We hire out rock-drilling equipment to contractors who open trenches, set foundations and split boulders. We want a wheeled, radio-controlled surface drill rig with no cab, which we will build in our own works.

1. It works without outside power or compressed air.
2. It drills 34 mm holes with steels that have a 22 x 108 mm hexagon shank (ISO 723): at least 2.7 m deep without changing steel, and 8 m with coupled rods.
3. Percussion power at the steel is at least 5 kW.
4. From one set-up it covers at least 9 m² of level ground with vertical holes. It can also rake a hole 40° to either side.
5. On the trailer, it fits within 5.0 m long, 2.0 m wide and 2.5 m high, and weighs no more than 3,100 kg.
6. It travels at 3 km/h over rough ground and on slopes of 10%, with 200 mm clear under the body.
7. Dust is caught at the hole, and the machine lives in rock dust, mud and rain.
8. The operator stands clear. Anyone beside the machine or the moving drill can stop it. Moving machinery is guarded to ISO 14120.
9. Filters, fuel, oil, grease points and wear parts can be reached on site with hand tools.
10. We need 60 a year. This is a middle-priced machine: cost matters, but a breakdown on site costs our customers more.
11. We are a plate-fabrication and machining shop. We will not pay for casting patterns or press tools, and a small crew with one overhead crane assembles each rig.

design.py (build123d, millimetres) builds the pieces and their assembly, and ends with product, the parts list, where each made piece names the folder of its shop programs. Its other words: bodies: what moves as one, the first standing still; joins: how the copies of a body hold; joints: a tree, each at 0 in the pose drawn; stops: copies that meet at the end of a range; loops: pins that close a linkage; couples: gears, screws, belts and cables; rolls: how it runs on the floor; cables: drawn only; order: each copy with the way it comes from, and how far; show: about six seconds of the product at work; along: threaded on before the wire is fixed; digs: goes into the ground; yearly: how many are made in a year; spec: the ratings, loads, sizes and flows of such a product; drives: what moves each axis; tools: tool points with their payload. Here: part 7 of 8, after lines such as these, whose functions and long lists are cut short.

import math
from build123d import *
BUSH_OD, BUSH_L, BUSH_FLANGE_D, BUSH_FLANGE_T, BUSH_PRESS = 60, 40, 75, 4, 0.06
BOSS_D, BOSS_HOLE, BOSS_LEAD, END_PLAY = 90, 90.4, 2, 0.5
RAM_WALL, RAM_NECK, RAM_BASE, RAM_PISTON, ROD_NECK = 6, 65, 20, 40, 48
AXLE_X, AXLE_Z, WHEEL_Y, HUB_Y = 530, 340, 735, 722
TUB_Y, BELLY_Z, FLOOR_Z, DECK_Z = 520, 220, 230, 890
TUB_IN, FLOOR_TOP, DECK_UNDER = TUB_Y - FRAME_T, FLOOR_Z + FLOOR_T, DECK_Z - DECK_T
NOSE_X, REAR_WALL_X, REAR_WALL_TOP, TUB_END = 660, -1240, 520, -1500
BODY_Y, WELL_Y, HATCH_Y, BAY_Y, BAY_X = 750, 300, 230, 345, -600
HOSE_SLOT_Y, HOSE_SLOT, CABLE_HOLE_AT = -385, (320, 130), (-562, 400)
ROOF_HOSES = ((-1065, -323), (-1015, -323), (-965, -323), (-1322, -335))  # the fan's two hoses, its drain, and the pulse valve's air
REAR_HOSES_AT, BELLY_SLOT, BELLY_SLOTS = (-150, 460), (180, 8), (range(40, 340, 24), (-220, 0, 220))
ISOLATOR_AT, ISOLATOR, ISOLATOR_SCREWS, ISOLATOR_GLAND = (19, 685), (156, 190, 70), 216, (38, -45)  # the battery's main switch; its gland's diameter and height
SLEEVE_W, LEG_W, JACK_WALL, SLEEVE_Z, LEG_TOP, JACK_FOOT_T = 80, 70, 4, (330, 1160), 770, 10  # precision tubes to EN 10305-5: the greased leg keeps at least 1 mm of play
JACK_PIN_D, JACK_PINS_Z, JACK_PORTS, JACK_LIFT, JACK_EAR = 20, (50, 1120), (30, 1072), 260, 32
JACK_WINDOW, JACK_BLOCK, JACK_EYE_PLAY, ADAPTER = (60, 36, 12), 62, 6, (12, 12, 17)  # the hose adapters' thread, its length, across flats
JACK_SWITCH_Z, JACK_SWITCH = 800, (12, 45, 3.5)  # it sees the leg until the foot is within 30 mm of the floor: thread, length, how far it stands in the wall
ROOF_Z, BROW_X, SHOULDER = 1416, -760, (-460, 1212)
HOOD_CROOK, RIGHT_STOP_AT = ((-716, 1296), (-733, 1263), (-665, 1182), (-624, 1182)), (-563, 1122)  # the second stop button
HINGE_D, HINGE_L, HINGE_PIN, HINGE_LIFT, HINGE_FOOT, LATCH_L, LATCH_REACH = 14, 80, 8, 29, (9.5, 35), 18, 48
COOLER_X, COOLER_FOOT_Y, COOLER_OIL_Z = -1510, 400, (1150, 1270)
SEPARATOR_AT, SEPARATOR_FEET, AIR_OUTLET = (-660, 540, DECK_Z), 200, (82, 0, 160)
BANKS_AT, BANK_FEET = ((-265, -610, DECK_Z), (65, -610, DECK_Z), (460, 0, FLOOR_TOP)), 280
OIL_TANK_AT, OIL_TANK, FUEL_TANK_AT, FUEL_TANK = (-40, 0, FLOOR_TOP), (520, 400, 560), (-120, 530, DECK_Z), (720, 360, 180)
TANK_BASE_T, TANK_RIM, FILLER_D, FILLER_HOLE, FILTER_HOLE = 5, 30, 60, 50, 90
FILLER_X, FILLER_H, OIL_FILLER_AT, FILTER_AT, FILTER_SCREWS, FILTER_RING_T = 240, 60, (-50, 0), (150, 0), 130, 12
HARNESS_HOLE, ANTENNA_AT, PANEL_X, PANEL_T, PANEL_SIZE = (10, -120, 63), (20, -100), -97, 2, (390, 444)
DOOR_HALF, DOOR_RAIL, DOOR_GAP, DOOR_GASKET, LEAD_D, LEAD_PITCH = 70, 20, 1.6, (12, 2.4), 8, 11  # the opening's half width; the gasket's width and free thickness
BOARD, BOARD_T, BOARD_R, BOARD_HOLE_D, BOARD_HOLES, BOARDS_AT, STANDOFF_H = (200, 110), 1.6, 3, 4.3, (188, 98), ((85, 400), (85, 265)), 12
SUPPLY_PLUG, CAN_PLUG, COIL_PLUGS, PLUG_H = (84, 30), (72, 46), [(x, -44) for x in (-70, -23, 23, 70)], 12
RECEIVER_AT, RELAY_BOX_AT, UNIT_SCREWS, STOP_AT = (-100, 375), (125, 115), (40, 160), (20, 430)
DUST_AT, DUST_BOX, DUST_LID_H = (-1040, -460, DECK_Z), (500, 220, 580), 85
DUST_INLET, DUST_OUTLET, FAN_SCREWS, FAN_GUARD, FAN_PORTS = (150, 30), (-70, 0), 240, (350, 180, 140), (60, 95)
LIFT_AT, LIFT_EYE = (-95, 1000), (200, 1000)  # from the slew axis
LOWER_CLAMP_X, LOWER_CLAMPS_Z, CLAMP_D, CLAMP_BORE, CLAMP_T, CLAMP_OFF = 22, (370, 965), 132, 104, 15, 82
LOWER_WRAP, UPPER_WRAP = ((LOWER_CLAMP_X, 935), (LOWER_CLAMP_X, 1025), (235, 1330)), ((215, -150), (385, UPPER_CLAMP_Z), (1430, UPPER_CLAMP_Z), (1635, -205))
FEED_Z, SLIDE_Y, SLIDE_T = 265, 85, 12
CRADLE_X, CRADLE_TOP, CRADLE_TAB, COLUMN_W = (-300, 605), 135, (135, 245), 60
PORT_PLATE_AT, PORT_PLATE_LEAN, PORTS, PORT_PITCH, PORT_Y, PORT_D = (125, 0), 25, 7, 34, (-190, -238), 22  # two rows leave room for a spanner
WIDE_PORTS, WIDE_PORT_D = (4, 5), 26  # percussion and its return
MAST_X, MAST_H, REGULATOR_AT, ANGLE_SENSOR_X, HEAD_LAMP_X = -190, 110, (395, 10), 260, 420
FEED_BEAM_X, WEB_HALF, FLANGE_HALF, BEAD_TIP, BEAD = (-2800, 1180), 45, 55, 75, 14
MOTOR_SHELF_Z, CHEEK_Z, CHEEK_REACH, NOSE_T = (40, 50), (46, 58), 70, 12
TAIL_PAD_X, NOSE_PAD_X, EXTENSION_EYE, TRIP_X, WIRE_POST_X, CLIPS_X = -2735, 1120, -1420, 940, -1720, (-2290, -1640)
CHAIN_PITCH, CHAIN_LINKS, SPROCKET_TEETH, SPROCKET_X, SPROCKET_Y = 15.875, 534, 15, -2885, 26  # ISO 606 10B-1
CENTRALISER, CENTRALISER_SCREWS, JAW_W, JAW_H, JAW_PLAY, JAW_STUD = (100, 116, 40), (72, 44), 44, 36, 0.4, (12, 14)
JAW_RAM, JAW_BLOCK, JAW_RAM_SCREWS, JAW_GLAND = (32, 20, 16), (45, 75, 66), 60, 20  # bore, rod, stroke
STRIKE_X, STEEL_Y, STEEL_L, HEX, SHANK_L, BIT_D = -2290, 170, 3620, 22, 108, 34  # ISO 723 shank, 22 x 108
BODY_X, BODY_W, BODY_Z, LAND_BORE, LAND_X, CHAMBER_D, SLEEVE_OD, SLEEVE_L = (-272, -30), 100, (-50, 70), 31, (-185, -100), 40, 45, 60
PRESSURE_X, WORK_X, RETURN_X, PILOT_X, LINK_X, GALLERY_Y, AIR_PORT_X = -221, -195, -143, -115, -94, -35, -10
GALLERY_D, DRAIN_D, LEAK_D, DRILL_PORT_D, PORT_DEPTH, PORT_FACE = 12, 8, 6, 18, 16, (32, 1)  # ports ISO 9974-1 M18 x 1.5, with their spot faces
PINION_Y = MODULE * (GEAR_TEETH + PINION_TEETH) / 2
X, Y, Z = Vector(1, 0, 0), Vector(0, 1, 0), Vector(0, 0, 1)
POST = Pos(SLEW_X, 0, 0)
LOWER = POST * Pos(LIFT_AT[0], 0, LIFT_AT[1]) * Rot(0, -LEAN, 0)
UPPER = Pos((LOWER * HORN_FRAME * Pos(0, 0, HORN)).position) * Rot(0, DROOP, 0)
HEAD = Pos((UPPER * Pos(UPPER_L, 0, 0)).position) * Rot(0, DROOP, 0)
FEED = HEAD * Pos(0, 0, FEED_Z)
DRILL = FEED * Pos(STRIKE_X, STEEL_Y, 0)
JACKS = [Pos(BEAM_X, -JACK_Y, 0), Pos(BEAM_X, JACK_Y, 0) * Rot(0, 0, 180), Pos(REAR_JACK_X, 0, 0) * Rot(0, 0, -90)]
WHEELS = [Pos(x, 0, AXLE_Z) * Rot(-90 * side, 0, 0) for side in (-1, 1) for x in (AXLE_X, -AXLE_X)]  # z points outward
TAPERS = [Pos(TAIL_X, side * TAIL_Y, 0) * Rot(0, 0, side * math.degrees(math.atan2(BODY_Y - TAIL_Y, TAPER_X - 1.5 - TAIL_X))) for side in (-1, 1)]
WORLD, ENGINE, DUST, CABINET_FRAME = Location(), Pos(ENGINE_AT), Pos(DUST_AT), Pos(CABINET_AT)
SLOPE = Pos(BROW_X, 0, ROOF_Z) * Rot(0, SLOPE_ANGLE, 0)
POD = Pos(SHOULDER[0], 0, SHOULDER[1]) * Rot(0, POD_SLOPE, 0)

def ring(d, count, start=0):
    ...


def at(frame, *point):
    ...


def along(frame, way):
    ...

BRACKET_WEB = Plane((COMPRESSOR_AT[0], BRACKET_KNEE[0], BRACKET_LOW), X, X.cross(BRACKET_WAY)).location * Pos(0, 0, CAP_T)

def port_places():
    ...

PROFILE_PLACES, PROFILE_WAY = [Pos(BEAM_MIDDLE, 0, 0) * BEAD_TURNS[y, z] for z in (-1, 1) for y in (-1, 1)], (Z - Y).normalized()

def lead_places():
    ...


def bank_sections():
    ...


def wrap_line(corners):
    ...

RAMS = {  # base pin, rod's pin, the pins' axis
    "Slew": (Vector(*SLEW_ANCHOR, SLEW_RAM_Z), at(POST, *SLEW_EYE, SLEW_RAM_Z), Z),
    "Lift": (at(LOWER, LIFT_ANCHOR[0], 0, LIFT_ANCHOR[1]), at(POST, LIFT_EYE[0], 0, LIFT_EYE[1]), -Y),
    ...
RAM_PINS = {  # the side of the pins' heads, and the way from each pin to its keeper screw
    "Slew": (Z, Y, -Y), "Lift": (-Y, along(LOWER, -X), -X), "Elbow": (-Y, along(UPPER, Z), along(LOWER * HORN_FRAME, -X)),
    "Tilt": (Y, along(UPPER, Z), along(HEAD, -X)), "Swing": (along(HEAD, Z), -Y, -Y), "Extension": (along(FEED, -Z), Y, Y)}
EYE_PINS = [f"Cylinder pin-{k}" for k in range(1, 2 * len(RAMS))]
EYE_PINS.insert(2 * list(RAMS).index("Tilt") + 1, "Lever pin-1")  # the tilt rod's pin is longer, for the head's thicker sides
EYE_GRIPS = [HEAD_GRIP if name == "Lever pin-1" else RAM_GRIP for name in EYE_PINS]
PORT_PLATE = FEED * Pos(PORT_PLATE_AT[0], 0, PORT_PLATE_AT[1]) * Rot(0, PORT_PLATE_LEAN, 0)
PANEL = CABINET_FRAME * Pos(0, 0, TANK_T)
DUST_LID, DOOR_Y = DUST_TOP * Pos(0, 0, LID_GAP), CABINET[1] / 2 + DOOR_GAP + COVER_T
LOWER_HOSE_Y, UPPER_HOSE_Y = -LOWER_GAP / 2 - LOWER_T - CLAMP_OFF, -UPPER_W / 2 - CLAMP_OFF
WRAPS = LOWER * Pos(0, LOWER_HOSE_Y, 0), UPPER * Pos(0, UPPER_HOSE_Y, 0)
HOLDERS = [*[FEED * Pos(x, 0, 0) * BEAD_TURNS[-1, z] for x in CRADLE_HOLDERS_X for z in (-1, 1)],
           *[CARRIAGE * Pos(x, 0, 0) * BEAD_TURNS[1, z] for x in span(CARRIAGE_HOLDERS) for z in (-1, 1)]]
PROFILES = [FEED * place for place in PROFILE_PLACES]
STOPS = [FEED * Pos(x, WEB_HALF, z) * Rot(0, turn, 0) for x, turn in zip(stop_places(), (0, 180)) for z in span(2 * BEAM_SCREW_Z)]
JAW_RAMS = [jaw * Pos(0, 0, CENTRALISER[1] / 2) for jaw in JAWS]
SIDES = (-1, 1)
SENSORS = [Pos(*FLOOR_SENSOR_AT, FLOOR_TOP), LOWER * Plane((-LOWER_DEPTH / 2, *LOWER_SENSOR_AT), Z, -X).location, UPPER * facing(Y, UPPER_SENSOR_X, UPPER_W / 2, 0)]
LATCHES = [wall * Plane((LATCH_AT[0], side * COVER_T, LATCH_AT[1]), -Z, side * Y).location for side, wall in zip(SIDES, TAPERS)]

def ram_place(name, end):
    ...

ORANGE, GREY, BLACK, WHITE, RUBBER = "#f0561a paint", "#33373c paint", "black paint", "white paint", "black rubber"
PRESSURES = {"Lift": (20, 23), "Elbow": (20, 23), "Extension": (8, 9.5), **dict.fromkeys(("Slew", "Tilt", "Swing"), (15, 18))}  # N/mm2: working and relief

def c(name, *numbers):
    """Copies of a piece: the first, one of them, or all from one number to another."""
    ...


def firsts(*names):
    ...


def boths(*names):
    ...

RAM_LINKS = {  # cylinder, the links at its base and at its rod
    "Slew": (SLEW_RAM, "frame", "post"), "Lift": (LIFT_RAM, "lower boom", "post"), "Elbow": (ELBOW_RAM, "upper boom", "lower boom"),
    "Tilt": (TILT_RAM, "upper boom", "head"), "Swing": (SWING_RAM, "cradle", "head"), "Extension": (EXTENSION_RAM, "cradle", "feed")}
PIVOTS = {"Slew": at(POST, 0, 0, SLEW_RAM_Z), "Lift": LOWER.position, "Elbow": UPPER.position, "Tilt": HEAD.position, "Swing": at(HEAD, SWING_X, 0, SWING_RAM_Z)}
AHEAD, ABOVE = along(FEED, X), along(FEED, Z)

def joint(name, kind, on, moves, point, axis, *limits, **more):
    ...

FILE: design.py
def ram_joints(name):
    (base, eye, axis), ((_, _, closed, stroke), link, _), key = RAMS[name], RAM_LINKS[name], name.lower()
    shut = round(closed - (eye - base).length, 2)
    return [joint(f"{key} barrel", "hinge", link, f"{key} barrel", base, axis), joint(f"{key} rod", "slide", f"{key} barrel", f"{key} rod", eye, (eye - base).normalized(), shut, shut + stroke)]


def ram_drive(name, speed, angle=0):
    """What the cylinder gives on its rod's side, as drawn. The lift and the elbow carry on the full bore, and are rated at the angle where their load is greatest and their lever short."""
    (base, eye, _), (bore, rod, *_) = RAMS[name], RAM_LINKS[name][0]
    area, lever = math.pi / 4 * (bore ** 2 - rod ** 2 * (not angle)), 1
    if name in PIVOTS:
        arm = (base - PIVOTS[name]).rotate(Axis.Y, angle)
        lever = arm.cross((eye - PIVOTS[name] - arm).normalized()).length / 1000
    rated, peak = (round(pressure * area * lever, -2) for pressure in PRESSURES[name])
    return {"joint": name.lower(), "by": firsts(f"{name} barrel", f"{name} rod"), "rated": rated, "peak": peak, "speed": speed, "brake": True}


def joined(how, *pairs):
    """Each copy of the first list with each of the second."""
    return [[a, b, how] for left, right in pairs for a in left for b in right]


def paired(how, *pairs):
    """The copies of two lists, one with one."""
    return [[a, b, how] for left, right in pairs for a, b in zip(left, right)]


def tank_welds(name, walls):
    return joined("weld", (firsts(f"{name} base"), [f"{name} shell-1", *walls]), (firsts(f"{name} shell"), walls))


OIL_TANK_WALLS, CABINET_WALLS = firsts("Oil tank end", "Oil tank front", "Tank baffle"), firsts("Cabinet side", "Panel wall")
JOINS = [
    *joined("weld", (boths("Frame side"), firsts("Floor plate", "Front bulkhead", "Rear bulkhead", "Spine web", "Cross beam", "Belly guard")), (firsts("Floor plate"), firsts("Front bulkhead", "Rear bulkhead", "Spine web")),
            (["Frame side-1"], [*[f"{name}-{k}" for name in ("Engine shelf", "Shelf gusset") for k in (1, 3)], "Right deck-1"]),
            (["Frame side-2"], [*[f"{name}-{k}" for name in ("Engine shelf", "Shelf gusset") for k in (2, 4)], "Left deck-1", *boths("Slew anchor lug")]),
            (firsts("Front bulkhead"), boths("Nose lug", "Slew anchor lug")), (firsts("Front bulkhead", "Tail bar"), firsts("Right deck", "Left deck")), (firsts("Cross beam"), boths("Jack flange", "Lashing eye")),
            (firsts("Spine"), ["Rear bulkhead-1", "Spine web-1", "Jack flange-3"]), (["Frame side-2", "Left deck-1"], boths("Rod rack"))),
    *paired("weld", (c("Engine shelf", 1, 4), c("Shelf gusset", 1, 4)), (boths("Nose lug"), boths("Slew boss")), (boths("Mudguard"), boths("Mudguard skirt")), (c("Jack sleeve", 1, 3), c("Jack flange", 4, 6)),
            (c("Jack sleeve", 1, 3), c("Jack cap", 1, 3)), (c("Jack leg", 1, 3), c("Jack foot", 1, 3)), (firsts("Oil tank shell", "Fuel tank shell"), boths("Filler neck")),
            (firsts("Right pod", "Left pod"), firsts("Right pod end", "Left pod end")), (firsts("Oil tank shell", "Oil tank end", "Oil tank base", "Tail pipe"), firsts("Filter ring", "Tank stub", "Drain boss", "Pipe stay"))),
    *joined("weld", (boths("Compressor rib"), firsts("Compressor flange", "Compressor web", "Compressor shelf")), (firsts("Compressor shelf"), firsts("Tension lug")), (firsts("Oil tank end"), firsts("Drain stub"))),
    *tank_welds("Oil tank", OIL_TANK_WALLS), *joined("weld", (firsts("Oil tank side"), [*firsts("Oil tank base", "Oil tank shell"), *OIL_TANK_WALLS])), *tank_welds("Fuel tank", boths("Fuel tank end")),
    *joined("weld", (firsts("Dust box shell", "Dust box back"), firsts("Dust box base", "Cartridge plate")), (firsts("Dust box shell"), firsts("Dust box back")),
            (firsts("Dust lid"), [*firsts("Dust lid end", "Pulse lid end"), *c("Lid spacer", 1, 4)]), (firsts("Dust box base"), boths("Dust spigot")), (firsts("Fuel tank shell"), boths("Fuel pipe")),
            (firsts("Oil tank shell"), boths("Gauge stub")), (firsts("Dust box base", "Dust box shell"), firsts("Dust partition", "Hopper")), (firsts("Hopper"), boths("Hopper side")),
            (firsts("Tail panel"), c("Hinge pin", 1, 4)), (c("Service door", 1), c("Hinge socket", 1, 2)), (c("Service door", 2), c("Hinge socket", 3, 4)),
            (CABINET_WALLS, [*firsts("Cabinet floor", "Cabinet roof"), *boths("Door rail")]), (firsts("Cabinet side"), firsts("Panel wall")), (firsts("Engine lid"), boths("Engine lid end")),
            (firsts("Roof"), firsts("Hood side", "Left hood side", "Tail panel", "Well wall", "Right cheek", "Left cheek")), (firsts("Tail panel"), firsts("Hood side", "Left hood side")),
            (firsts("Well wall"), firsts("Right cheek", "Left cheek", "Lamp shelf")),
            (firsts("Post web"), boths("Post jaw", "Slew arm", "Post side", "Post lug")), (boths("Post jaw"), boths("Post side")), (["Post side-2"], boths("Slew arm")),
            (firsts("Lower boom side", "Lower boom front"), c("Boom rib", 1, 5)),
            (boths("Lower boom side"), firsts("Lower boom front", "Lower boom back", "Lift boss")), (firsts("Lower boom front"), boths("Lift lug", "Elbow lug")), (firsts("Lower boom side"), boths("Hose clamp")),
            (firsts("Upper boom tube"), [*boths("Boom cap", "Root cheek", "Tip cheek", "Twin lug"), "Rest plate-1", *c("Hose clamp", 3, 4)]), (firsts("Elbow boss"), boths("Root cheek")),
            (boths("Head side"), ["Tilt boss-1", "Swing boss-1", "Head shelf-1", *boths("Swing arm")]), (firsts("Swing boss"), ["Head shelf-1", *boths("Swing arm")]), (firsts("Shield post"), ["Head side-2", "Hose shield-1"]),
            (firsts("Cradle side"), [*firsts("Cradle foot", "Cradle jaw", "Cradle column", "Cradle top", "Cradle rim", "Port plate"), *boths("Extension lug")]), (firsts("Cradle column"), firsts("Cradle foot", "Cradle jaw")),
            (firsts("Swing post"), ["Cradle foot-1", *boths("Swing lug")]), (firsts("Cradle top"), firsts("Hose mast")), (firsts("Tail housing"), firsts("Tail bumper", "Motor shelf")),
            (firsts("Extension bracket"), boths("Bracket lug")), (firsts("Nose plate"), firsts("Nose web")), (firsts("Nose plate", "Nose web"), boths("Nose cheek")),
            (firsts("Suction head"), firsts("Nose plate", "Guide plate", "Suction pipe")),
            (firsts("Carriage plate"), ["Chain anchor-1", *c("Stop lug", 1, 4)])),
    *paired("weld", (boths("Lower boom side"), boths("Elbow doubler"))),
    *paired("press", (c("Pivot bush", 1, 10), [*boths("Slew boss"), *[f"{name} boss-1" for name in ("Lift", "Elbow", "Tilt", "Swing") for _ in SIDES]]), (boths("Chuck bush"), firsts("Gear case", "Front cover"))),
    # the plugs are expanded in their drillings, and the cable entry's lip springs out under the floor
    *joined("press", (firsts("Drill body"), c("Expander plug", 1, 11)), (firsts("Flushing head"), boths("Head dowel")), (firsts("Gear case"), [*boths("Cover dowel"), "Chuck seal-1"]),
            (firsts("Chuck"), firsts("Shank seal", "Chuck insert")), (firsts("Idler sprocket"), firsts("Idler bearing")),
            (firsts("Mounting panel"), c("Standoff", 1, 26)), (firsts("Cabinet floor"), firsts("Cable entry")), (firsts("Well floor"), c("Hatch nut", 1, 2)), (firsts("Well wall"), c("Hatch nut", 3, 4)), (firsts("Dust lid"), c("Clinch nut", 1, 2)),
            (firsts("Roof"), c("Clinch nut", 3, 8)), (firsts("Hood side"), c("Clinch nut", 9)), (firsts("Panel wall"), c("Clinch nut", 10, 11)), (firsts("Cabinet side"), c("Clinch nut", 12, 13))),
    *paired("glue", (firsts("Lid gasket", "Door gasket"), firsts("Cartridge plate", "Cabinet side")), (boths("Rack grip"), boths("Rod rack"))),
    *paired("clamp", (boths("Filler cap"), boths("Filler neck")), (firsts("Terminal fuse"), firsts("Battery"))), *joined("clamp", (firsts("Exhaust clamp"), firsts("Silencer", "Tail pipe")))]

# Order of assembly


def put(way, travel, *names):
    return {"put": [copy for name in names for copy in ([name] if isinstance(name, str) else name)], "from": tuple(way), "travel": travel}


def led(names, *moves):
    return {"put": names, "path": [tuple(move) for move in moves]}


def sprung(*names):
    """Seals that are stretched or folded into their grooves."""
    return {"put": list(names), "in_place": "opened"}


def group(name, first, *steps):
    return {"group": name, "steps": [{"put": [first]}, *steps]}


def outward(travel, *names):
    """The right copy from the right, the left one from the left."""
    return [put(side * Y, travel, names[k]) for k, side in enumerate(SIDES)]


def pin_steps(name, *ends):
    first, way = 2 * list(RAMS).index(name) + 1, RAM_PINS[name][0]
    return [step for k in ends for step in (put(way, EYE_GRIPS[first + k - 1] + 19, EYE_PINS[first + k - 1]), put(-way, 15, f"Cylinder circlip-{first + k}"), put(way, 25, f"Cylinder screw-{first + k}", f"Cylinder nipple-{first + k}"))]


def ram_steps(name, way, travel):
    return [put(way, travel, firsts(f"{name} barrel", f"{name} rod")), *pin_steps(name, 0, 1)]


def wheel_steps(k):
    out = along(WHEELS[k - 1], Z)
    return [put(out, 300, c("Wheel motor", k), c("Wheel hub", k)), put(out, 65, c("Wheel motor bolt", 4 * k - 3, 4 * k)), put(-out, 400, c("Wheel motor nut", 4 * k - 3, 4 * k)),
            put(out, 300, c("Rim", k), c("Tyre", k)), put(out, 150, c("Wheel bolt", 5 * k - 4, 5 * k))]


def jack_steps(k):
    jack = JACKS[k - 1]
    across, out = along(jack, X), along(jack, -Y)
    return [group(f"leg {k}", f"Jack leg-{k}", put(-Z, 30, c("Jack foot", k)), put(Z, 800, c("Jack barrel", k), c("Jack rod", k)), put(across, 90, c("Leg pin", k)), put(-across, 15, c("Jack circlip", k + 3))),
            group(f"jack {k}", f"Jack sleeve-{k}", put(Z, 30, c("Jack cap", k)), put(-out, 30, c("Jack flange", k + 3)), put(-Z, 850, f"@leg {k}"), put(across, 100, c("Sleeve pin", k)), put(-across, 15, c("Jack circlip", k)),
                  put(-out, 40, c("Hose adapter", 2 * k - 1, 2 * k)), put(-out, 20, c("Jack switch", k)), put(-out, 50, c("Switch nut", k))),
            put(out, 100, f"@jack {k}"), put(out, 110, c("Jack bolt", 4 * k - 3, 4 * k)), put(-out, 25, c("Jack nut", 4 * k - 3, 4 * k))]


def tank_steps(name, walls, neck, *fittings):
    return group(name, f"{name} base-1", put(Z, 30, walls), put(Z, 600, f"{name} shell-1"), put(Z, 30, c("Filler neck", neck)), put(Z, 40, c("Filler cap", neck)), *fittings)


def door_steps(k):
    out = along(LATCHES[k - 1], Z)
    return [group(f"door {k}", f"Service door-{k}", put(out, 30, c("Hinge socket", 2 * k - 1, 2 * k)), put(out, 40, c("Latch housing", k), c("Latch handle", k)), put(-out, 30, c("Latch nut", k)), put(-out, 30, c("Latch cam", k))),
            led([f"@door {k}"], Z * (HINGE_LIFT + 3), along(TAPERS[k - 1], X) * HINGE_D / 2, out * 100)]

def slide_steps(numbers, side, on_beam=False):
    """Holders with their liners, bolted to a plate on that side of the beam; their play is set in the bolts' clearance holes."""
    steps = []
    for k in numbers:
        way = along(HOLDERS[k - 1], X)
        steps += [group(f"slide {k}", f"Slide holder-{k}", put(along(HOLDERS[k - 1], -Z), 40, c("Slide liner", k)), put(-way, 30, c("Liner plate", 2 * k - 1)), put(-way, 30, c("Liner bolt", 4 * k - 3, 4 * k - 2)),
                        put(way, 30, c("Liner plate", 2 * k)), put(way, 30, c("Liner bolt", 4 * k - 1, 4 * k))),
                  led([f"@slide {k}"], *([along(HOLDERS[k - 1], Z) * 50, side * Y * 300] if on_beam else [-side * Y * 200])), put(side * Y, 45, c("Holder bolt", 4 * k - 3, 4 * k))]
    return steps


SLEW_WAY, BOOM_UP, BOOM_FRONT, JIB = (RAMS["Slew"][1] - RAMS["Slew"][0]).normalized(), along(LOWER, Z), along(LOWER, X), along(UPPER, X)
ORDER = [
    {"put": firsts("Floor plate")}, put(Z, 50, firsts("Front bulkhead", "Rear bulkhead", "Spine web")), *outward(50, *boths("Frame side")), put(Z, 400, c("Shelf gusset", 1, 4)), put(Z, 300, c("Engine shelf", 1, 4)),
    *[put(Z, 250, lug) for lug in boths("Slew anchor lug")], put(X, 50, boths("Nose lug")), put(-Z, 60, "Slew boss-1"), put(Z, 60, "Slew boss-2"), put(X, 50, "Cross beam-1"), put(-X, 300, "Spine-1"),
    *outward(30, *boths("Jack flange")), put(-X, 30, "Jack flange-3"), put(Z, 400, "Belly guard-1"), put(Z, 80, firsts("Right deck", "Left deck")), put(-X, 50, "Tail bar-1"),
    put(Z, 30, boths("Lashing eye")), put(-Z, 180, boths("Rod rack")), put(Z, 120, boths("Rack grip")),
    put(-Y, 40, firsts("Level gauge", "Battery isolator")), put(Y, 25, boths("Gauge nut")), put(-Y, 80, boths("Isolator screw")),
    put(-Z, 50, "Pivot bush-1"), put(Z, 50, "Pivot bush-2"), put(-X, 30, "Bulkhead grommet-1"), put(Z, 20, "Deck grommet-1", boths("Edge trim")),
    put(SLEW_WAY, 800, firsts("Slew barrel", "Slew rod")), *pin_steps("Slew", 0),
    *[step for k in range(1, 5) for step in wheel_steps(k)], *[step for k in range(1, 4) for step in jack_steps(k)],
    led(c("Angle sensor", 2), Z * 20, Y * 400, Z * 700), led(c("Small screw", 24, 25), Z * 60, Y * 400, Z * 700), put(Z, 700, "Valve bank-3"), put(Z, 700, c("Deck bolt", 1, 2)),
    tank_steps("Oil tank", OIL_TANK_WALLS, 1, put(Y, 30, "Oil tank side-1"), put(-X, 30, firsts("Tank stub", "Drain stub")), put(-Y, 30, boths("Gauge stub")), put(-Z, 20, "Drain boss-1"), put(-Z, 20, "Drain plug-1"),
               put(Z, 30, "Filter ring-1"), put(Z, 320, "Return filter-1"), put(Z, 80, c("Small screw", 1, 2))),
    put(Z, 700, "@Oil tank"), put(Z, 700, c("Tank bolt", 1, 4)), led(firsts("Cyclone"), Y * 250, Z * 700), led(c("Deck bolt", 3, 4), Z * 25, Y * 250, Z * 700), put(Z, 300, c("Engine mount", 1, 4)),
    group("jack screw", "Tension screw-1", put(Y, 60, "Tension nut-1")),
    group("compressor bracket", "Compressor flange-1", put(Y, 30, boths("Compressor rib")), put(along(BRACKET_WEB, -Z), 200, "Compressor web-1"), put(Z, 30, "Compressor shelf-1"), put(Z, 50, "Tension lug-1")),
    {"group": "power pack", "steps": [{"put": firsts("Engine", "Crankshaft")}, put(X, 40, "Pump stack-1"), put(X, 50, boths("Pump screw")), put(Y, 250, "@compressor bracket"), put(Y, 520, c("Bracket bolt", 1, 4)),
                                      put(Z, 60, firsts("Compressor", "Compressor rotor")), put(Z, 350, c("Compressor bolt", 1, 4)), put(-Z, 250, c("Compressor nut", 1, 4)), led(["@jack screw"], Y * -60, Z * 350)]},
    put(Z, 450, "@power pack"), put(Z, 600, c("Engine bolt", 1, 4)),
    {"put": firsts("V-belt"), "in_place": "wound"},
    led(firsts("Cooler"), X * -15, Z * 600), put(Z, 600, firsts("Silencer", "Oil separator", "Battery tray"), boths("Valve bank")), put(-Y, 60, "Exhaust clamp-1"), put(X, 40, "Drill lubricator-1"), put(Z, 90, "Safety valve-1"), put(Z, 30, "Battery-1"),
    put(Z, 200, "Battery strap-1"), put(Z, 40, "Terminal fuse-1"), put(Z, 30, c("Deck bolt", 5, 16)),
    tank_steps("Fuel tank", boths("Fuel tank end"), 2, put(Z, 200, boths("Fuel pipe"))), put(Z, 400, "@Fuel tank"), put(Z, 220, c("Tank bolt", 5, 8)),
    group("dust lid", "Dust lid-1", put(-Z, 100, firsts("Dust lid end", "Pulse lid end"), c("Lid spacer", 1, 4), c("Clinch nut", 1, 2)), put(Z, 20, "Dust fan-1"), put(Z, 80, c("Small screw", 7, 8)),
          put(-X, 380, "Pulse valve-1"), led(firsts("Pulse valve nut"), X * 380, Z * -80)),
    group("dust collector", "Dust box base-1", put(-Z, 30, boths("Dust spigot")), put(Z, 30, "Dust box shell-1"), put(Y, 250, "Dust partition-1"), put(Y, 250, "Hopper-1"), *[put(Z, 600, side) for side in boths("Hopper side")],
          put(Y, 30, "Dust box back-1"), put(Z, 30, "Cartridge plate-1"), put(Z, 400, boths("Filter cartridge")), put(Z, 30, c("Small screw", 3, 6), "Lid gasket-1")),
    put(Z, 560, "@dust collector"), put(Z, 600, c("Tank bolt", 9, 12)), put(Z, 600, "Pulse tank-1"), put(Z, 600, c("Deck bolt", 17, 18)),
    group("panel", "Mounting panel-1", put(-X, 30, c("Standoff", 1, 20)), put(X, 30, c("Standoff", 21, 26)), put(X, 30, boths("Valve driver board"), firsts("Radio receiver", "Relay box")), put(X, 80, c("Panel screw", 1, 20))),
    group("cabinet", "Cabinet floor-1", put(X, 30, "Cabinet side-1"), put(-X, 30, "Panel wall-1"), put(Y, 30, boths("Door rail")), put(Z, 30, "Cabinet roof-1"),
          led(c("Clinch nut", 10, 11), Y * -20, X * 70, Y * 60), led(c("Clinch nut", 12, 13), Y * -20, X * -70, Y * 60), put(Z, 30, "Antenna-1"), led(firsts("Antenna nut"), Z * -40, Y * 400),
          led(firsts("Cable entry"), Z * 40, Y * 400), led(["@panel"], X * 45, Y * 450), put(-X, 20, c("Wall screw", 1, 6))),
    put(Z, 30, c("Cabinet mount", 1, 4)), put(Z, 500, "@cabinet"), put(Z, 30, c("Cabinet bolt", 1, 4)),
    group("well floor", "Well floor-1", put(-Z, 20, c("Hatch nut", 1, 2))), put(Z, 320, "@well floor"), put(Z, 30, c("Cover screw", 13, 18)), put(Z, 30, "Hatch lid-1"), put(Z, 30, c("Star knob", 1, 2)),
    group("hood", "Roof-1", put(-Z, 50, "Tail panel-1"), *outward(30, *firsts("Hood side", "Left hood side")), put(-Z, 800, "Well wall-1"), put(-Z, 800, firsts("Right cheek", "Left cheek")), put(X, 200, "Lamp shelf-1"),
          put(-Z, 20, c("Clinch nut", 3, 6)), put(along(SLOPE, -Z), 20, c("Clinch nut", 7, 8)), put(Y, 20, "Clinch nut-9"), put(-X, 20, c("Hatch nut", 3, 4)),
          *[put(along(latch, Z), 30, c("Hinge pin", 2 * k - 1, 2 * k)) for k, latch in enumerate(LATCHES, 1)], put(X, 30, "Hatch lid-2"), put(X, 30, c("Star knob", 3, 4)),
          put(Z, 40, c("Work lamp", 1, 3)), put(-Z, 25, c("Lamp nut", 1, 3)), put(X, 20, boths("Lamp grommet")), put(Z, 20, "Lamp grommet-3", c("Fan grommet", 1, 4)),
          put(-Y, 60, "Stop button-2"), put(Y, 60, "Stop button nut-2"), put(along(SLOPE, Z), 30, "Hood handle-1"), put(along(SLOPE, Z), 50, c("Small screw", 13, 14))),
    put(Z, 1200, "@hood"), put(Z, 30, "@dust lid"), put(Z, 150, "Fan guard-1"), put(Z, 150, c("Dust lid bolt", 1, 4)), *door_steps(1), *door_steps(2),
    group("tail pipe", "Tail pipe-1", put(Y, 30, "Pipe stay-1")), put(-Y, 150, "@tail pipe"), put(-Y, 20, "Small screw-15"),
    group("door", "Cabinet door-1", put(Y, 60, "Stop button-1"), put(-Y, 60, "Stop button nut-1")), put(Y, 20, "Door gasket-1", c("Door washer", 1, 4)), put(Y, 80, "@door"), put(Y, 30, c("Small screw", 16, 19)),
    group("engine lid", "Engine lid-1", put(-Z, 80, boths("Engine lid end"))), put(Z, 30, "@engine lid"), put(Z, 80, c("Small screw", 9, 12)),
    *[step for k in (1, 2) for step in (group(f"mudguard {k}", f"Mudguard-{k}", put(SIDES[k - 1] * Y, 20, c("Mudguard skirt", k))), put(Z, 150, f"@mudguard {k}"))], put(Z, 30, c("Cover screw", 1, 4)),
    put(Z, 400, "Valve cover-1"),

    group("post", "Post web-1", put(-X, 30, boths("Post jaw", "Slew arm")), *outward(30, *boths("Post side")), put(X, 120, boths("Post lug"))),
    group("king pin", "King pin-1", put(-Z, 20, "Grease nipple-1"), put(Z, 20, "Grease nipple-2")),
    led(["@post"], X * 180, Z * 320), put(-Z, 360, "@king pin"), put(X, 30, "Keeper plate-1"), put(-Z, 30, c("Keeper screw", 1, 2)), *pin_steps("Slew", 1),
    group("lower boom", "Lower boom side-1", put(Y, 30, "Lower boom front-1"), put(Y, 140, c("Boom rib", 1, 5)), put(Y, 140, "Lower boom back-1"), put(Y, 30, "Lower boom side-2"), put(Y, 170, "Lift boss-1"),
          *outward(30, *boths("Elbow doubler")), put(BOOM_FRONT, 80, boths("Lift lug", "Elbow lug")), put(-Y, 30, boths("Hose clamp")), *outward(50, *c("Pivot bush", 3, 4)),
          put(-BOOM_FRONT, 30, "Angle sensor-3"), put(-BOOM_FRONT, 60, c("Small screw", 26, 27))),
    put(BOOM_UP, 200, "@lower boom"), put(-Y, 220, "Boom pin-1"), put(-Y, 30, "Keeper screw-3", "Grease nipple-3"), *ram_steps("Lift", X, 200),
    group("right pod", "Right pod-1", put(along(POD, X), 30, "Right pod end-1")), put(Z, 450, "@right pod"),
    group("left pod", "Left pod-1", put(along(POD, X), 30, "Left pod end-1")), put(Z, 450, "@left pod"),
    put(Z, 350, c("Cover screw", 5, 12)), *outward(30, c("Cover screw", 19, 24), c("Cover screw", 25, 30)), put(-X, 30, c("Cover screw", 31, 32)),
    group("upper boom", "Upper boom tube-1", put(-JIB, 30, "Boom cap-1"), put(JIB, 30, "Boom cap-2"), *outward(30, *boths("Root cheek")), put(Y, 140, "Elbow boss-1"), *outward(30, *boths("Tip cheek")),
          put(-Z, 30, boths("Twin lug")), put(Z, 30, "Rest plate-1"), put(-Y, 30, c("Hose clamp", 3, 4)), *outward(50, *c("Pivot bush", 5, 6)), put(along(UPPER, Z), 40, "Feed rest-1"),
          put(Y, 30, "Angle sensor-4"), put(Y, 60, c("Small screw", 28, 29))),
    put(Z, 250, "@upper boom"), put(-Y, 220, "Boom pin-2"), put(-Y, 30, "Keeper screw-4", "Grease nipple-4"), *ram_steps("Elbow", (X - Z).normalized(), 200),
    group("head", "Swing boss-1", put(-AHEAD, 200, boths("Head side")), *[put(ABOVE, 140, shelf) for shelf in ("Head shelf-1", *boths("Swing arm"))], put(Y, 100, "Tilt boss-1"),
          put(Y, 30, "Shield post-1"), put(Y, 30, "Hose shield-1"), *outward(50, *c("Pivot bush", 7, 8)), led(["Pivot bush-9"], ABOVE * -(BUSH_L + END_PLAY), AHEAD * 200), put(ABOVE, 50, "Pivot bush-10")),
    put(AHEAD, 200, "@head"), put(-Y, 150, "Tilt pin-1"), put(-Y, 30, "Keeper screw-5", "Grease nipple-5"), *ram_steps("Tilt", -Z, 200),
    group("cradle", "Cradle side-1", put(Y, 30, firsts("Cradle foot", "Cradle jaw", "Cradle top")), put(AHEAD, 70, "Cradle column-1"), put(-ABOVE, 30, "Swing post-1"), put(Y, 30, boths("Swing lug")),
          put(-Y, 30, boths("Extension lug"), firsts("Port plate", "Cradle rim")), put(ABOVE, 30, "Hose mast-1"), *slide_steps(range(1, 5), -1),
          put(along(PORT_PLATE, X), 50, c("Bulkhead union", 1, 5), boths("Wide union")), put(along(PORT_PLATE, -X), 40, c("Union nut", 1, 5), boths("Wide union nut")),
          put(-Y, 30, firsts("Pressure regulator", "Head lamp")),
          put(-Y, 70, boths("Regulator screw"), "Short screw-1"), put(ABOVE, 30, "Angle sensor-1"), put(ABOVE, 60, c("Small screw", 20, 21))),
    put(-Y, 450, "@cradle"), led(firsts("Swing pin"), ABOVE * 200, Y * 200), put(ABOVE, 30, "Keeper screw-6"), put(-ABOVE, 15, "Swing circlip-1", "Grease nipple-6"), *ram_steps("Swing", Y, 150),

    group("tail", "Tail housing-1", put(-AHEAD, 50, "Tail bumper-1"), put(Y, 30, "Motor shelf-1")), group("bracket", "Extension bracket-1", put(-Y, 30, boths("Bracket lug"))),
    *[group(f"stop {k}", f"Stop block-{k}", put(along(STOPS[k - 1], X), 30, c("End buffer", k))) for k in (1, 2, 3, 4)],
    group("feed", "Feed beam-1", *[step for k, place in enumerate(PROFILES, 1) for step in (put(along(place, Z), 30, c("Guide profile", k)), put(along(place, PROFILE_WAY), 30, c("Profile screw", 7 * k - 6, 7 * k)))],
          put(-Y, 30, c("Beam pad", 1, 2), "Wire post-1", boths("Hose clip")), put(-Y, 200, "@tail"), put(-Y, 30, "@bracket"), put(-Y, 120, c("Beam bolt", 1, 8), c("Clip bolt", 1, 4)),
          put(Y, 80, "@stop 1"), put(Y, 80, "@stop 2"), put(Y, 60, c("Stop bolt", 1, 4)), put(ABOVE, 70, firsts("Feed motor", "Feed shaft")), put(-ABOVE, 42, boths("Feed motor bolt")), put(ABOVE, 20, boths("Feed motor nut")),
          led(firsts("Feed sprocket"), ABOVE * -35, Y * 150), put(Y, 80, "Set screw-1")),
    put(-AHEAD, 1700, "@feed"), *ram_steps("Extension", -Y, 150),
    group("front cover", "Front cover-1", put(-AHEAD, 30, "Chuck bush-2")), group("chuck", "Chuck-1", put(AHEAD, 80, "Chuck insert-1"), put(-AHEAD, 20, "Shank seal-1")),
    group("gear case", "Gear case-1", put(AHEAD, 70, "Chuck bush-1"), put(-AHEAD, 30, "Chuck seal-1"), put(AHEAD, 20, boths("Cover dowel")), put(ABOVE, 20, "Grease nipple-7")),
    *[group(f"{end} sleeve".lower(), f"{end} sleeve-1", sprung(f"{end} seal-1"), sprung(f"Inner sleeve seal-{k}", f"Sleeve seal-{k}")) for end, k in (("Front", 2), ("Rear", 1))],
    *[group(f"plug {k}", f"Spool plug-{k}", sprung(f"Plug seal-{k}")) for k in (1, 2)],
    group("flushing head", "Flushing head-1", put(AHEAD, 60, boths("Head dowel")), put(-AHEAD, 20, "Rear head seal-1"), put(AHEAD, 20, "Front head seal-1")),
    group("rock drill", "Drill body-1", put(ABOVE, 20, c("Expander plug", 1, 3)), put(-Y, 20, "Expander plug-4"), put(-AHEAD, 20, c("Expander plug", 5, 6)), put(AHEAD, 20, c("Expander plug", 7, 8)),
          put(-ABOVE, 20, c("Expander plug", 9, 11)), put(AHEAD, 70, "@front sleeve"), put(-AHEAD, 280, "Piston-1"), put(-AHEAD, 80, "@rear sleeve"), put(AHEAD, 205, "Spool-1"),
          put(-AHEAD, 50, "@plug 1"), put(AHEAD, 50, "@plug 2"), put(-AHEAD, 30, "Rear cover-1"), put(-AHEAD, 90, c("Rear cover screw", 1, 4)), put(-ABOVE, 20, "Breather-1"),
          put(AHEAD, 50, "@flushing head"), put(AHEAD, 30, "@gear case"), put(AHEAD, 140, c("Case screw", 1, 4)),
          put(-AHEAD, 50, firsts("Rotation motor", "Rotation shaft")), put(-AHEAD, 130, boths("Rotation motor screw")), put(Y, 30, firsts("Accumulator", "Return accumulator")),
          put(AHEAD, 50, "Pinion-1"), put(AHEAD, 80, "@chuck"), put(AHEAD, 50, "@front cover"), put(AHEAD, 60, c("Front cover screw", 1, 4))),
    group("carriage", "Carriage plate-1", put(-Y, 30, c("Stop lug", 1, 4), "Chain anchor-1"), *slide_steps((5, 6), 1), put(Y, 50, "@rock drill"), put(-Y, 100, c("Drill bolt", 1, 4))),
    put(AHEAD, 4000, "@carriage"), put(Y, 80, "@stop 3"), put(Y, 80, "@stop 4"), put(Y, 60, c("Stop bolt", 5, 8)), put(-Y, 30, c("Beam pad", 3, 4)), put(-Y, 30, "Trip bracket-1"), put(-Y, 60, c("Beam bolt", 9, 12)),
    put(-Y, 30, "Trip switch-1"), put(-Y, 25, c("Small screw", 22, 23)),
    group("idler", "Idler sprocket-1", put(ABOVE, 40, firsts("Idler bearing", "Idler hub"))),
    group("nose", "Nose web-1", put(AHEAD, 30, "Nose plate-1"), put(Y, 30, boths("Nose cheek")), put(Y, 120, "Suction head-1"), put(Y, 120, "Guide plate-1"), put(-Y, 250, "Suction pipe-1"),
          put(-AHEAD, 100, "@idler"), put(-AHEAD, 80, boths("Idler spacer")), put(ABOVE, 130, "Idler axle-1"),
          put(AHEAD, 170, boths("Draw stud")), put(AHEAD, 40, boths("Draw nut")), put(-AHEAD, 30, "Centraliser housing-1"), put(-AHEAD, 55, c("Centraliser screw", 1, 4))),
    put(AHEAD, 400, "@nose"), *[led([f"Beam bolt-{k}", f"Beam bolt-{k + 2}"], Y * -46, ABOVE * 80 * side) for k, side in zip((13, 14), SIDES)],
    {"put": firsts("Feed chain"), "in_place": "threaded"}, led(firsts("Chain pin"), ABOVE * 36, AHEAD * 60 + Y * 6, ABOVE * 80), led(firsts("Link plate"), ABOVE * -8, AHEAD * 60 + Y * 6, ABOVE * -100),
    led(firsts("Link clip"), AHEAD * -27, ABOVE * -8, AHEAD * 87 + Y * 6, ABOVE * -100), *slide_steps((7, 8), 1, on_beam=True),
    put(AHEAD, 30, firsts("Foot pad", "Dust skirt")), put(AHEAD, 80, boths("Nose screw"), c("Short screw", 2, 3)),
    put(AHEAD, 40, "Retainer spacer-1"), put(AHEAD, 3800, "Drill steel-1"), put(Y, 120, "Retainer-1"), put(AHEAD, 30, boths("Retainer bush")), put(AHEAD, 80, boths("Retainer screw")),
    {"group": "plunger", "steps": [{"put": firsts("Plunger body", "Plunger pin")}, put(-AHEAD, 30, "Plunger nut-1")]}, put(AHEAD, 40, "@plunger"),
    *[step for k, way in enumerate((ABOVE, -ABOVE), 1) for step in (group(f"jaw {k}", f"Centraliser jaw-{k}", put(way, 30, c("Jaw barrel", k), c("Jaw rod", k))), put(way, 80, f"@jaw {k}"),
                                                                  put(way, 90, c("Jaw cylinder screw", 2 * k - 1, 2 * k)))],
    {"put": firsts("Lower wrap", "Upper wrap"), "in_place": "wound"}]  # the wraps bend with the hoses that they are wound on

# Hoses and cables
#
# Oil, from three gear pumps on the engine, which draw 125 l/min from a 100 l tank through a 54 mm bore (0.9 m/s); each bank has its relief valve, and unloads when its spools are shut:
#   20 cm3, 52 l/min, 160 bar (relief 180): bank 1, for percussion (43 l/min, and up to 4 past its lands) and feed (3 l/min while drilling; its return stroke relieves at 100 bar, 5.9 kN on a chain that breaks at 22.2),
#     slew, extension (its ports relieve at 95 bar), swing and tilt
#   11 cm3, 29 l/min, 200 bar (relief 230): bank 2, for rotation (its ports relieve at 130 bar), lift, elbow and the three jacks
#   17 cm3, 44 l/min, 150 bar (relief 180): bank 3, for the four wheel motors (their brakes lift with the drive pressure), the centraliser, and the dust fan, whose regulator passes 30 l/min and spills the rest;
#     the fan's two hoses have a 16 mm bore and lose 1 bar, and its motor's case drains to the tank by a third
#   All oil returns through the filter; that of bank 1 and of the percussion goes through the cooler first.
# Power, of 37 kW: the transmitter's mode switch allows drilling, tramming or setting up, one at a time. Drilling takes 52 l/min at 160 bar, 29 at 75 and 44 at 45, or 24.5 kW at the pumps' shaft,
#   and with the compressor's 9 kW and 2 kW for fan and alternator 35.5 kW; tramming at the relief pressure takes 31 kW.
# Air, 1.2 m3/min at 8 bar: compressor, separator, flushing valve and lubricator, hose along the boom, flushing head, the steel's bore, with a bleed through the chuck's hexagon.
#   A pilot line from the separator shuts the intake at 8 bar and blows the vessel down when the engine stops; the safety valve lifts at 9.5 bar and passes three times the delivery.
#   A branch fills the 5 l pulse tank, which gives the pulse valve about 200 l/s for 0.1 s through a 16 mm bore, against the fan's 83 l/s.
#   The compressor's oil goes from the separator through the thermostat and its own core of the cooler back to the air end.
# 12 V, from the battery (72 Ah; minus through the main switch to the frame, engine on an earth strap) and the 55 A alternator: 35 mm2 to the starter behind the battery's 250 A fuse,
# 10 mm2 to the relay box behind its 50 A fuse and 10 mm2 back, and from there
#   valve driver boards 1 and 2, 12 A each at most, through the stop relay: 16 outputs of 1.5 A each, by eight five-core harnesses to 31 coils
#   radio receiver, 0.25 A, with its antenna on the cabinet's roof: CAN to both boards, to the relay box and to the four inclinometers (0.1 A each; carrier, both booms, cradle); the transmitter also starts the engine
#   three jack switches, 20 mA each, to the carrier inclinometer's junction box and on in the boom harness. Until all report their legs down, the boards hold the lower boom within 3.5 degrees ahead of upright
#     and the upper within 45 above level, which leaves 10 degrees to tipping in any pose of the feed, and outside that no jack lifts. The carrier's slope is taken off, and at 3 degrees left it only drives back.
#     On the jacks the boards still hold the upper boom within 60 degrees above level, so that the feed never hangs far out behind, on the rod's side of the lift cylinder.
#   engine (stop solenoid 1 A through the stop relay, start, oil and coolant switches), compressor's temperature switch (it drops the stop solenoid at 110 C), fan and centraliser coils 1.5 A,
#     flushing and pulse valves 0.8 A, four lamps of 2 A: each by its own lead with a return core
#   stop circuit: both buttons (the right one by the carrier inclinometer's junction box), trip switch (boom harness) and the receiver's relay, in series with the stop relay's coil

WIDE_D, HOSE_D, THIN_D, LINE_D, SUCTION_D = 24, 18, 14, 12, 75  # a wide hose has a 16 mm bore: the percussion's oil runs in it at 3.6 m/s
FILTER_Z = FLOOR_TOP + TANK_BASE_T + OIL_TANK[2] + FILTER_RING_T + 36  # the return filter's ports


def stations(body, frame=WORLD):
    """Turns points (x, y, z), each with its direction if that is set, into places on a link."""
    return lambda *points: [(body, at(frame, *point[:3]), along(frame, Vector(point[3]).normalized()) if point[3:] else None) for point in points]


def headed(way):
    """Gives each station without a direction the one between its neighbours."""
    points = [point for _, point, _ in way]
    chords = [(b - a).normalized() for a, b in zip(points, points[1:])]
    return [(body, point, heading or (before + after).normalized()) for (body, point, heading), before, after in zip(way, chords[:1] + chords, chords + chords[-1:])]


def cable(d, *parts, finish=RUBBER):
    way = headed([station for part in parts for station in part])
    return {"d": d, "finish": finish, "through": [[body, tuple(point), tuple(heading)] for body, point, heading in way]}


def strand(way, offset):
    """One hose of a bundle, which keeps its place in it without twisting."""
    way, across, places = headed(way), Y, []
    for body, point, heading in way:
        across = (across - heading * across.dot(heading)).normalized()
        places.append((body, point + across * offset[0] + heading.cross(across) * offset[1], heading))
    return places


def back(way):
    return [(body, point, heading and -heading) for body, point, heading in reversed(way)]


carrier, on_post, on_lower, on_upper = stations("frame"), stations("post", POST), stations("lower boom", LOWER), stations("upper boom", UPPER)
on_head, on_cradle, on_feed, on_drill, in_cabinet = stations("head", HEAD), stations("cradle", FEED), stations("feed", FEED), stations("carriage", DRILL), stations("frame", PANEL)
on_engine, on_ports = stations("frame", ENGINE), stations("cradle", PORT_PLATE)


def through_wrap(body, frame, corners):
    edges = wrap_line(corners).order_edges()
    return stations(body, frame)(*[(*edge @ u, edge % u) for edge, u in [(edges[0], 0), *[(edge, 1) for edge in edges]]])


# The hoses slide in their rings and guards: when the elbow opens, they draw on the slack at the post and in the hanging loop.
BUNDLE = [*carrier((420, -335, 650, X), (650, -335, 650, X)), *on_post((-25, -280, 680), (-15, -200, 820)),
          *on_lower((24, -176, 190), (LOWER_CLAMP_X, LOWER_HOSE_Y, LOWER_CLAMPS_Z[0], Z)), *through_wrap("lower boom", WRAPS[0], LOWER_WRAP), *through_wrap("upper boom", WRAPS[1], UPPER_WRAP)]
RIM_PLACES, LOOP_PLACES = ring(78, 13), ring(60, PORTS)
PLACES = [*RIM_PLACES[:4], (13, 0), (-13, 0), *RIM_PLACES[4:11], (0, 19), *RIM_PLACES[11:]]
SENSOR_WAY = strand(BUNDLE, (0, -19))
LOOP = [*on_upper((1888, -200, -480), (2077, -210, -750), (2257, -210, -900), (2420, -210, -800)), *on_head((415, -210, -330)), *on_cradle((375, -205, -290))]
SUCTION_LOOP = [*on_upper((1951, -100, -640), (2232, -105, -985), (2443, -110, -1085), (2640, -120, -930), (2690, -130, -640)), *on_head((637, -150, -265)), *on_feed((720, -160, -174), (874, -150, -39))]
MAST = on_cradle((-110, -165, 205), (MAST_X, -SLIDE_Y / 2, CRADLE_TOP + MAST_H, Y))


def bank_port(bank, section, side):
    """From a work port of a bank on the deck, over its coils and down through the deck's slot."""
    x, (_, y, z) = BANKS_AT[bank][0] + bank_sections()[section], BANKS_AT[bank]
    top, drop = z + 188 - 20 * side, HOSE_SLOT_Y - 20 * side
    return carrier((x, y + 25 * side, z + 110, Z), (x, (y + drop) / 2, top, Y), (x, drop, z + 100, -Z), (x, drop, z - 10, -Z))


def from_bank(bank, section, side, place):
    """From a bank on the deck to the end of the boom's bundle."""
    start = bank_port(bank, section, side)
    (_, entry, _), *_ = way = strand(BUNDLE, PLACES[place])
    return [*start, *carrier((start[-1][1].X + 170, entry.Y, entry.Z + 30)), *way]


def union(k, side):
    y, z = port_places()[k]
    return on_ports((31 if side > 0 else -33, y, z, -X))


def union_hose(k):
    return WIDE_D if k in WIDE_PORTS else HOSE_D


def to_union(k):
    """Through the hanging loop to the port plate."""
    return [*strand(LOOP, LOOP_PLACES[k]), *on_ports((130, *port_places()[k], -X)), *union(k, 1)]


def ram_port(name, side):
    """Into the end of a cylinder's valve block."""
    reach = RAM_LINKS[name][0][0] / 2 + RAM_WALL + 12
    point = (reach, 13 * side) if name in ("Lift", "Elbow", "Tilt") else (13 * side, reach)
    return stations(f"{name.lower()} barrel", ram_place(name, 0))((RAM_NECK + 170, *point, -X), (RAM_NECK + 100, *point, -X))


def ram_top_port(name, side):
    reach = RAM_LINKS[name][0][0] / 2 + RAM_WALL + 23
    return stations(f"{name.lower()} barrel", ram_place(name, 0))((RAM_NECK + 65 + 18 * side, 0, reach, -Z))


def to_drill(k, x, y, top):
    """Through the mast's ring, along the beam and down into a port of the drill."""
    (u, v), lane = MAST_PLACES[k], y + 20 * (k % 3) - 20
    ring_way = [(body, point + AHEAD * u + ABOVE * v, heading) for body, point, heading in MAST]
    return [*ring_way, *on_cradle((MAST_X - 200, 130 + lane, 200 + v)), *on_drill((420, lane, 130 + v / 2), (x + 95, (y + lane) / 2, top + 80 + (-10 - x) / 5), (x, y, top, -Z))]


def to_feed_motor(k):
    """From the port plate, in a loop that takes up the feed's extension, and through two clips to the tail."""
    return [*on_cradle((-110, -225, 40 + 22 * k), (-330, -205, 15 + 20 * k), (-620, -205, -15 + 20 * k)),
            *on_feed((-1130, -170, -190 + 20 * k), (-1420, -200, -85 + 20 * k), *[(x, -WEB_HALF - 28, 2 + 20 * k, -X) for x in reversed(CLIPS_X)], (-2560, -95, 40 + 20 * k), (-2760, -125, 105 + 30 * k),
                     (SPROCKET_X, SPROCKET_Y - 58, MOTOR_SHELF_Z[1] + 80 + 30 * k, Y))]


MAST_PLACES, JAW_PORT_Z = ring(50, 5), (CENTRALISER[1] + JAW_BLOCK[2]) / 2
DRILL_PORTS = ((-10, PINION_Y, 30), (-45, PINION_Y, 30), *[(x, 0, BODY_Z[1] - PORT_FACE[1]) for x in (PRESSURE_X, RETURN_X, AIR_PORT_X)])


def at_floor_box(end, v, way):
    """A gland in the rear (-1) or front (1) end of the carrier's inclinometer, which is the junction box for the jacks' switches, the right stop button and the boom's harness."""
    return stations("frame", SENSORS[0])((48 * end, v, 25, way * X))


def jack_lead(k):
    down = stations("frame", JACKS[k])((0, SLEEVE_W / 2 + JACK_SWITCH[1] - JACK_SWITCH[2], JACK_SWITCH_Z, Y), (0, 110, JACK_SWITCH_Z - 35, -Z), (0, 85, 665, -Z), (0, 195, 580, Y))
    across = ([(1000, -470, 594), (650, -440, 596, -X), (400, -455, 540), (260, -425, 290)],
              [(1000, 440, 578), (650, 380, 574, -X), (420, 100, 578), (300, -250, 585), (275, -400, 400), (235, -412, 285)],
              [(-1400, -110, 524), *[(x, REAR_HOSES_AT[0], REAR_HOSES_AT[1] + 13, X) for x in (REAR_WALL_X - 10, REAR_WALL_X + 30)], (-790, -260, 484), (-250, -400, 460), (-40, -415, 285)])[k]
    return cable(5, down, carrier(*across), at_floor_box(*((1, -24, -1), (1, -12, -1), (-1, -15, 1))[k]))


def jack_hose(k, side):
    x = side * JACK_PORTS[0] / 2
    down = stations("frame", JACKS[k])((x, JACK_BLOCK / 2 + 20, JACK_PORTS[1], Y), (x, 90, JACK_PORTS[1] - 41, -Z), (x, 70, 660, -Z), (x, 190, 565, Y))
    across = ([(1000, -470 + 8 * side, 580), (650, -440 + 8 * side, 582, -X), (330, -420 + 8 * side, 590)],
              [(1000, 440 + 8 * side, 565), (650, 380 + 8 * side, 560, -X), (420, 100 + 8 * side, 560), (330, -230 + 8 * side, 570), (215, -400 + 8 * side, 590)],
              [(-1400, -110 + 8 * side, 510), *[(x, REAR_HOSES_AT[0] + 8 * side, REAR_HOSES_AT[1], X) for x in (REAR_WALL_X - 10, REAR_WALL_X + 30)], (-790, -260 + 8 * side, 470), (-200, -410 + 8 * side, 480), (120, -405 + 8 * side, 600)])[k]
    return cable(LINE_D, down, carrier(*across), back(bank_port(1, 5 - k, side)))


def wheel_hose(k, side):
    x, y, _ = at(WHEELS[k], 0, 0, TUB_Y - 210)
    hand, start = math.copysign(1, y), BANKS_AT[2][0] + bank_sections()[(5, 1, 4, 0)[k]]
    port = carrier((start, 25 * side, FLOOR_TOP + 110, Z), (start, hand * 95 + 25 * side, FLOOR_TOP + 195 - 12 * side * hand, hand * Y))
    run = carrier((250, hand * 262, 400 + 12 * side, -X), (-380, hand * 245, 360 + 22 * side, -X), (x + 50, hand * 228, AXLE_Z + 25 * side)) if x < 0 else []
    return cable(HOSE_D, port, run, carrier((x, y, AXLE_Z + 25 * side, hand * Y)))


def through_floor(k):
    u, v = (HARNESS_HOLE[j] + lead_places()[k][j] for j in (0, 1))
    return in_cabinet((u, v, 25, -Z), (u, v, -45, -Z))


def through_deck(u, v, way):
    """Through the grommet beside the oil separator, up (1) or down (-1)."""
    return carrier(*[(CABLE_HOLE_AT[0] + u, CABLE_HOLE_AT[1] + v, z, way * Z) for z in (DECK_UNDER - 8, DECK_Z + 12)[::way]])


def up_to_roof(k, u=0, v=0):
    return carrier(*[(ROOF_HOSES[k][0] + u, ROOF_HOSES[k][1] + v, z, Z) for z in (800, ROOF_Z + 10)])


def into_fan(k):
    """From the roof in a bow to a port of the fan's motor."""
    (x, y), (reach, height) = ROOF_HOSES[k], FAN_PORTS
    z = DUST_LID.position.Z + DUST_LID_H + height
    return carrier((x, y + 25, z - 100, Z), (x, DUST_AT[1] + reach, z, -Y))


def from_relay_box(k):
    """From a plug under the relay box, down and out through the cabinet's floor."""
    return [*in_cabinet((PANEL_X + 36, RELAY_BOX_AT[0] + 11 * (k - 13), RELAY_BOX_AT[1] - 68, -Z), (PANEL_X + 75, RELAY_BOX_AT[0] + 11 * (k - 13) - 40, 20), (-10, -20, 40 + 2 * k)), *through_floor(k)]


def board_plug(board, plug):
    y, z = BOARDS_AT[board]
    return in_cabinet((PANEL_X + STANDOFF_H + BOARD_T + PLUG_H, y + plug[0], z + plug[1], X))


HARNESS_WAYS = ((-740, 340, 790), (-480, 100, 850), (-400, -280, 830)), ((-740, 370, 780), (-420, 130, 855), (-160, -250, 845)), ((-740, 400, 770), (-300, 300, 640), (200, 240, 560))


def to_coils(bank, j, section):
    """Under the deck to a bank, and on to the coils about one section."""
    x, y, z = Vector(BANKS_AT[bank]) + X * bank_sections()[section]
    near = (x - 20, y + 178, z - 5, Z) if z == DECK_Z else (x, y + 220, z + 140)
    return carrier(*[(u + 9 * j, v + 9 * j, w) for u, v, w in HARNESS_WAYS[bank]], near, (x, y + 115, z + 50, -Y))


def valve_harness(k):
    board, plug = k // 4, COIL_PLUGS[k % 4]
    return cable(LEAD_D, board_plug(board, plug), in_cabinet((48 - 40 * board, BOARDS_AT[board][0] + plug[0] - 30, BOARDS_AT[board][1] - 110)), through_floor(k), to_coils(k // 3, k % 3, 2 * (k % 3) + 1))


def jaw_port(k, side):
    """Into the side of a centraliser's cylinder."""
    return stations("feed", JAW_RAMS[k])((-JAW_BLOCK[0] / 2, 0, JAW_BLOCK[2] / 2 + 18 * side, X))


def jaw_hose(side):
    """With the bundle to the boom's tip, and beside the suction hose to the feed's nose."""
    start = BANKS_AT[2][0] + bank_sections()[3]
    return cable(LINE_D, carrier((start, 25 * side, FLOOR_TOP + 110, Z), (430, -110 + 12 * side, 545), (320, -200 + 12 * side, 610), (330, -320 + 12 * side, 640)), strand(BUNDLE, PLACES[14 + (side > 0)]),
                 strand(SUCTION_LOOP, (-46, 8 * side)), on_feed((990, -190, 22 + 8 * side), (1090 - 8 * side, -85, 86, Y), (1100 - 8 * side, 70, 86, Y), (1175, STEEL_Y - 10, JAW_PORT_Z + 18 * side)), jaw_port(0, side))

def into_filter(angle):
    way = X.rotate(Axis.Z, angle)
    return carrier((*(Vector(OIL_TANK_AT[0] + FILTER_AT[0], FILTER_AT[1], FILTER_Z) + way * (FILTER_HOLE / 2 + 7)), -way))


def isolator_lead(side):
    return carrier((ISOLATOR_AT[0] + 8 * side, 8 - TUB_IN, ISOLATOR_AT[1] + ISOLATOR_GLAND[1], -Y))


def boom_hose(name, section, side, *way):
    """Past the end of the lift pin, where the boom's swing asks no length of it."""
    shift = 32 * section + 8 * side - 48
    return cable(THIN_D, bank_port(1, section, side), carrier((330, -285 + 8 * side, 730 + 20 * section), (650, -282 + 8 * side, 730 + 20 * section, X)),
                 on_post((-20 + shift, -135, 860), (LIFT_AT[0] + shift, -132, LIFT_AT[1])), on_lower((45 + shift, -120, 110)), *way, ram_port(name, side))


CABLES = [
    # the boom's bundle: feed (forward through its pressure regulator), rotation, percussion and its return, air, extension, swing, tilt, harness
    cable(HOSE_D, from_bank(0, 0, -1, 0), strand(LOOP, LOOP_PLACES[0]), on_cradle((REGULATOR_AT[0] + 16, -120, REGULATOR_AT[1] - 42, Z))),
    cable(HOSE_D, on_cradle((REGULATOR_AT[0] - 16, -120, REGULATOR_AT[1] - 42, -Z), (300, -165, -165)), on_ports((90, *port_places()[0], -X)), union(0, 1)),
    *[cable(union_hose(k), from_bank(*port, k), to_union(k)) for k, port in enumerate(((0, 0, 1), (1, 0, -1), (1, 0, 1), (0, 1, 1)), 1)],
    cable(WIDE_D, carrier((COOLER_X + 50, -240, 830, X), (-1300, -250, 800), (-700, -270, 770, X), (-200, -290, 700)), strand(BUNDLE, PLACES[5]), to_union(5)),
    cable(HOSE_D, carrier((SEPARATOR_AT[0] + AIR_OUTLET[0] + 32, SEPARATOR_AT[1] - 30, DECK_Z + AIR_OUTLET[2], -Y)), through_deck(19, 8, -1), carrier((-440, 190, 835), (-345, -170, 830), (-100, -265, 745)), strand(BUNDLE, PLACES[6]), to_union(6)),
    *[cable(HOSE_D, from_bank(0, 3, side, 7 + (side > 0)), on_upper((1740, -200, -400), (1860, -240, -740), (2010, -250, -1180), (2170 + 50 * side, -255 + 10 * side, -1430 - 80 * side), (2330, -260, -1240), (2440, -262 + 10 * side, -880)),
            on_cradle((330, -275 + 10 * side, -420), (60, -290 + 10 * side, -130), (-90 - 18 * side, -280, -20)), ram_top_port("Extension", side)) for side in SIDES],
    *[cable(THIN_D, from_bank(0, 4, side, 9 + (side > 0)), on_upper((1880, -140 + 8 * side, -520), (2140, -60 + 8 * side, -815), (2310, -20 + 8 * side, -680), (2200, 90 + 8 * side, -420)),
            on_head((30, 250, -130 + 12 * side), (-90, 262, 75 + 13 * side)), ram_port("Swing", -side)) for side in SIDES],
    *[cable(THIN_D, from_bank(0, 5, side, 11 + (side > 0)), on_upper((1750, -110, -285 + 12 * side), (1835, -90, -215 + 12 * side), (1770, -82, -112 + 13 * side)), ram_port("Tilt", -side)) for side in SIDES],
    cable(LEAD_D, from_relay_box(8), carrier((-760, 380, 800), (-470, 150, 822), (-370, -190, 815), (-230, -335, 620), (-60, -375, 300)), at_floor_box(-1, 15, 1)),
    *[jack_lead(k) for k in range(3)],
    cable(5, carrier((RIGHT_STOP_AT[0], 47 - BODY_Y, RIGHT_STOP_AT[1], Y), (-500, -560, 1060), (-410, -440, 985), (-385, -430, 900, -Z), (-385, -430, 870, -Z), (-395, -395, 700, -Z),
                     (-395, -435, 540), (-330, -450, 400), (-150, -440, 280), (-40, -410, 258)), at_floor_box(-1, 0, 1)),  # the right stop button
    cable(5, at_floor_box(1, 12, 1), carrier((245, -385, 380), (310, -365, 590)), SENSOR_WAY[:6], on_lower((10, -135, 620), (-85, -80, 760), (-92, 30, 900)), stations("lower boom", SENSORS[1])((-48, 15, 25, X))),
    cable(5, stations("lower boom", SENSORS[1])((-48, -15, 25, -X)), on_lower((-92, -20, 900), (-70, -95, 820), (5, -140, 850)), SENSOR_WAY[6:], on_upper((1700, -60, -235), (1700, 70, -150), (1680, 78, -30)),
          stations("upper boom", SENSORS[2])((48, 15, 25, -X))),
    cable(LEAD_D, at_floor_box(1, 24, 1), carrier((230, -370, 380), (295, -345, 590)), strand(BUNDLE, PLACES[13]), strand(LOOP, (0, 0)),
          on_cradle((350, -180, 80), (400, -105, 178), (ANGLE_SENSOR_X + 48, -SLIDE_Y / 2, CRADLE_TOP + 25, -X))),
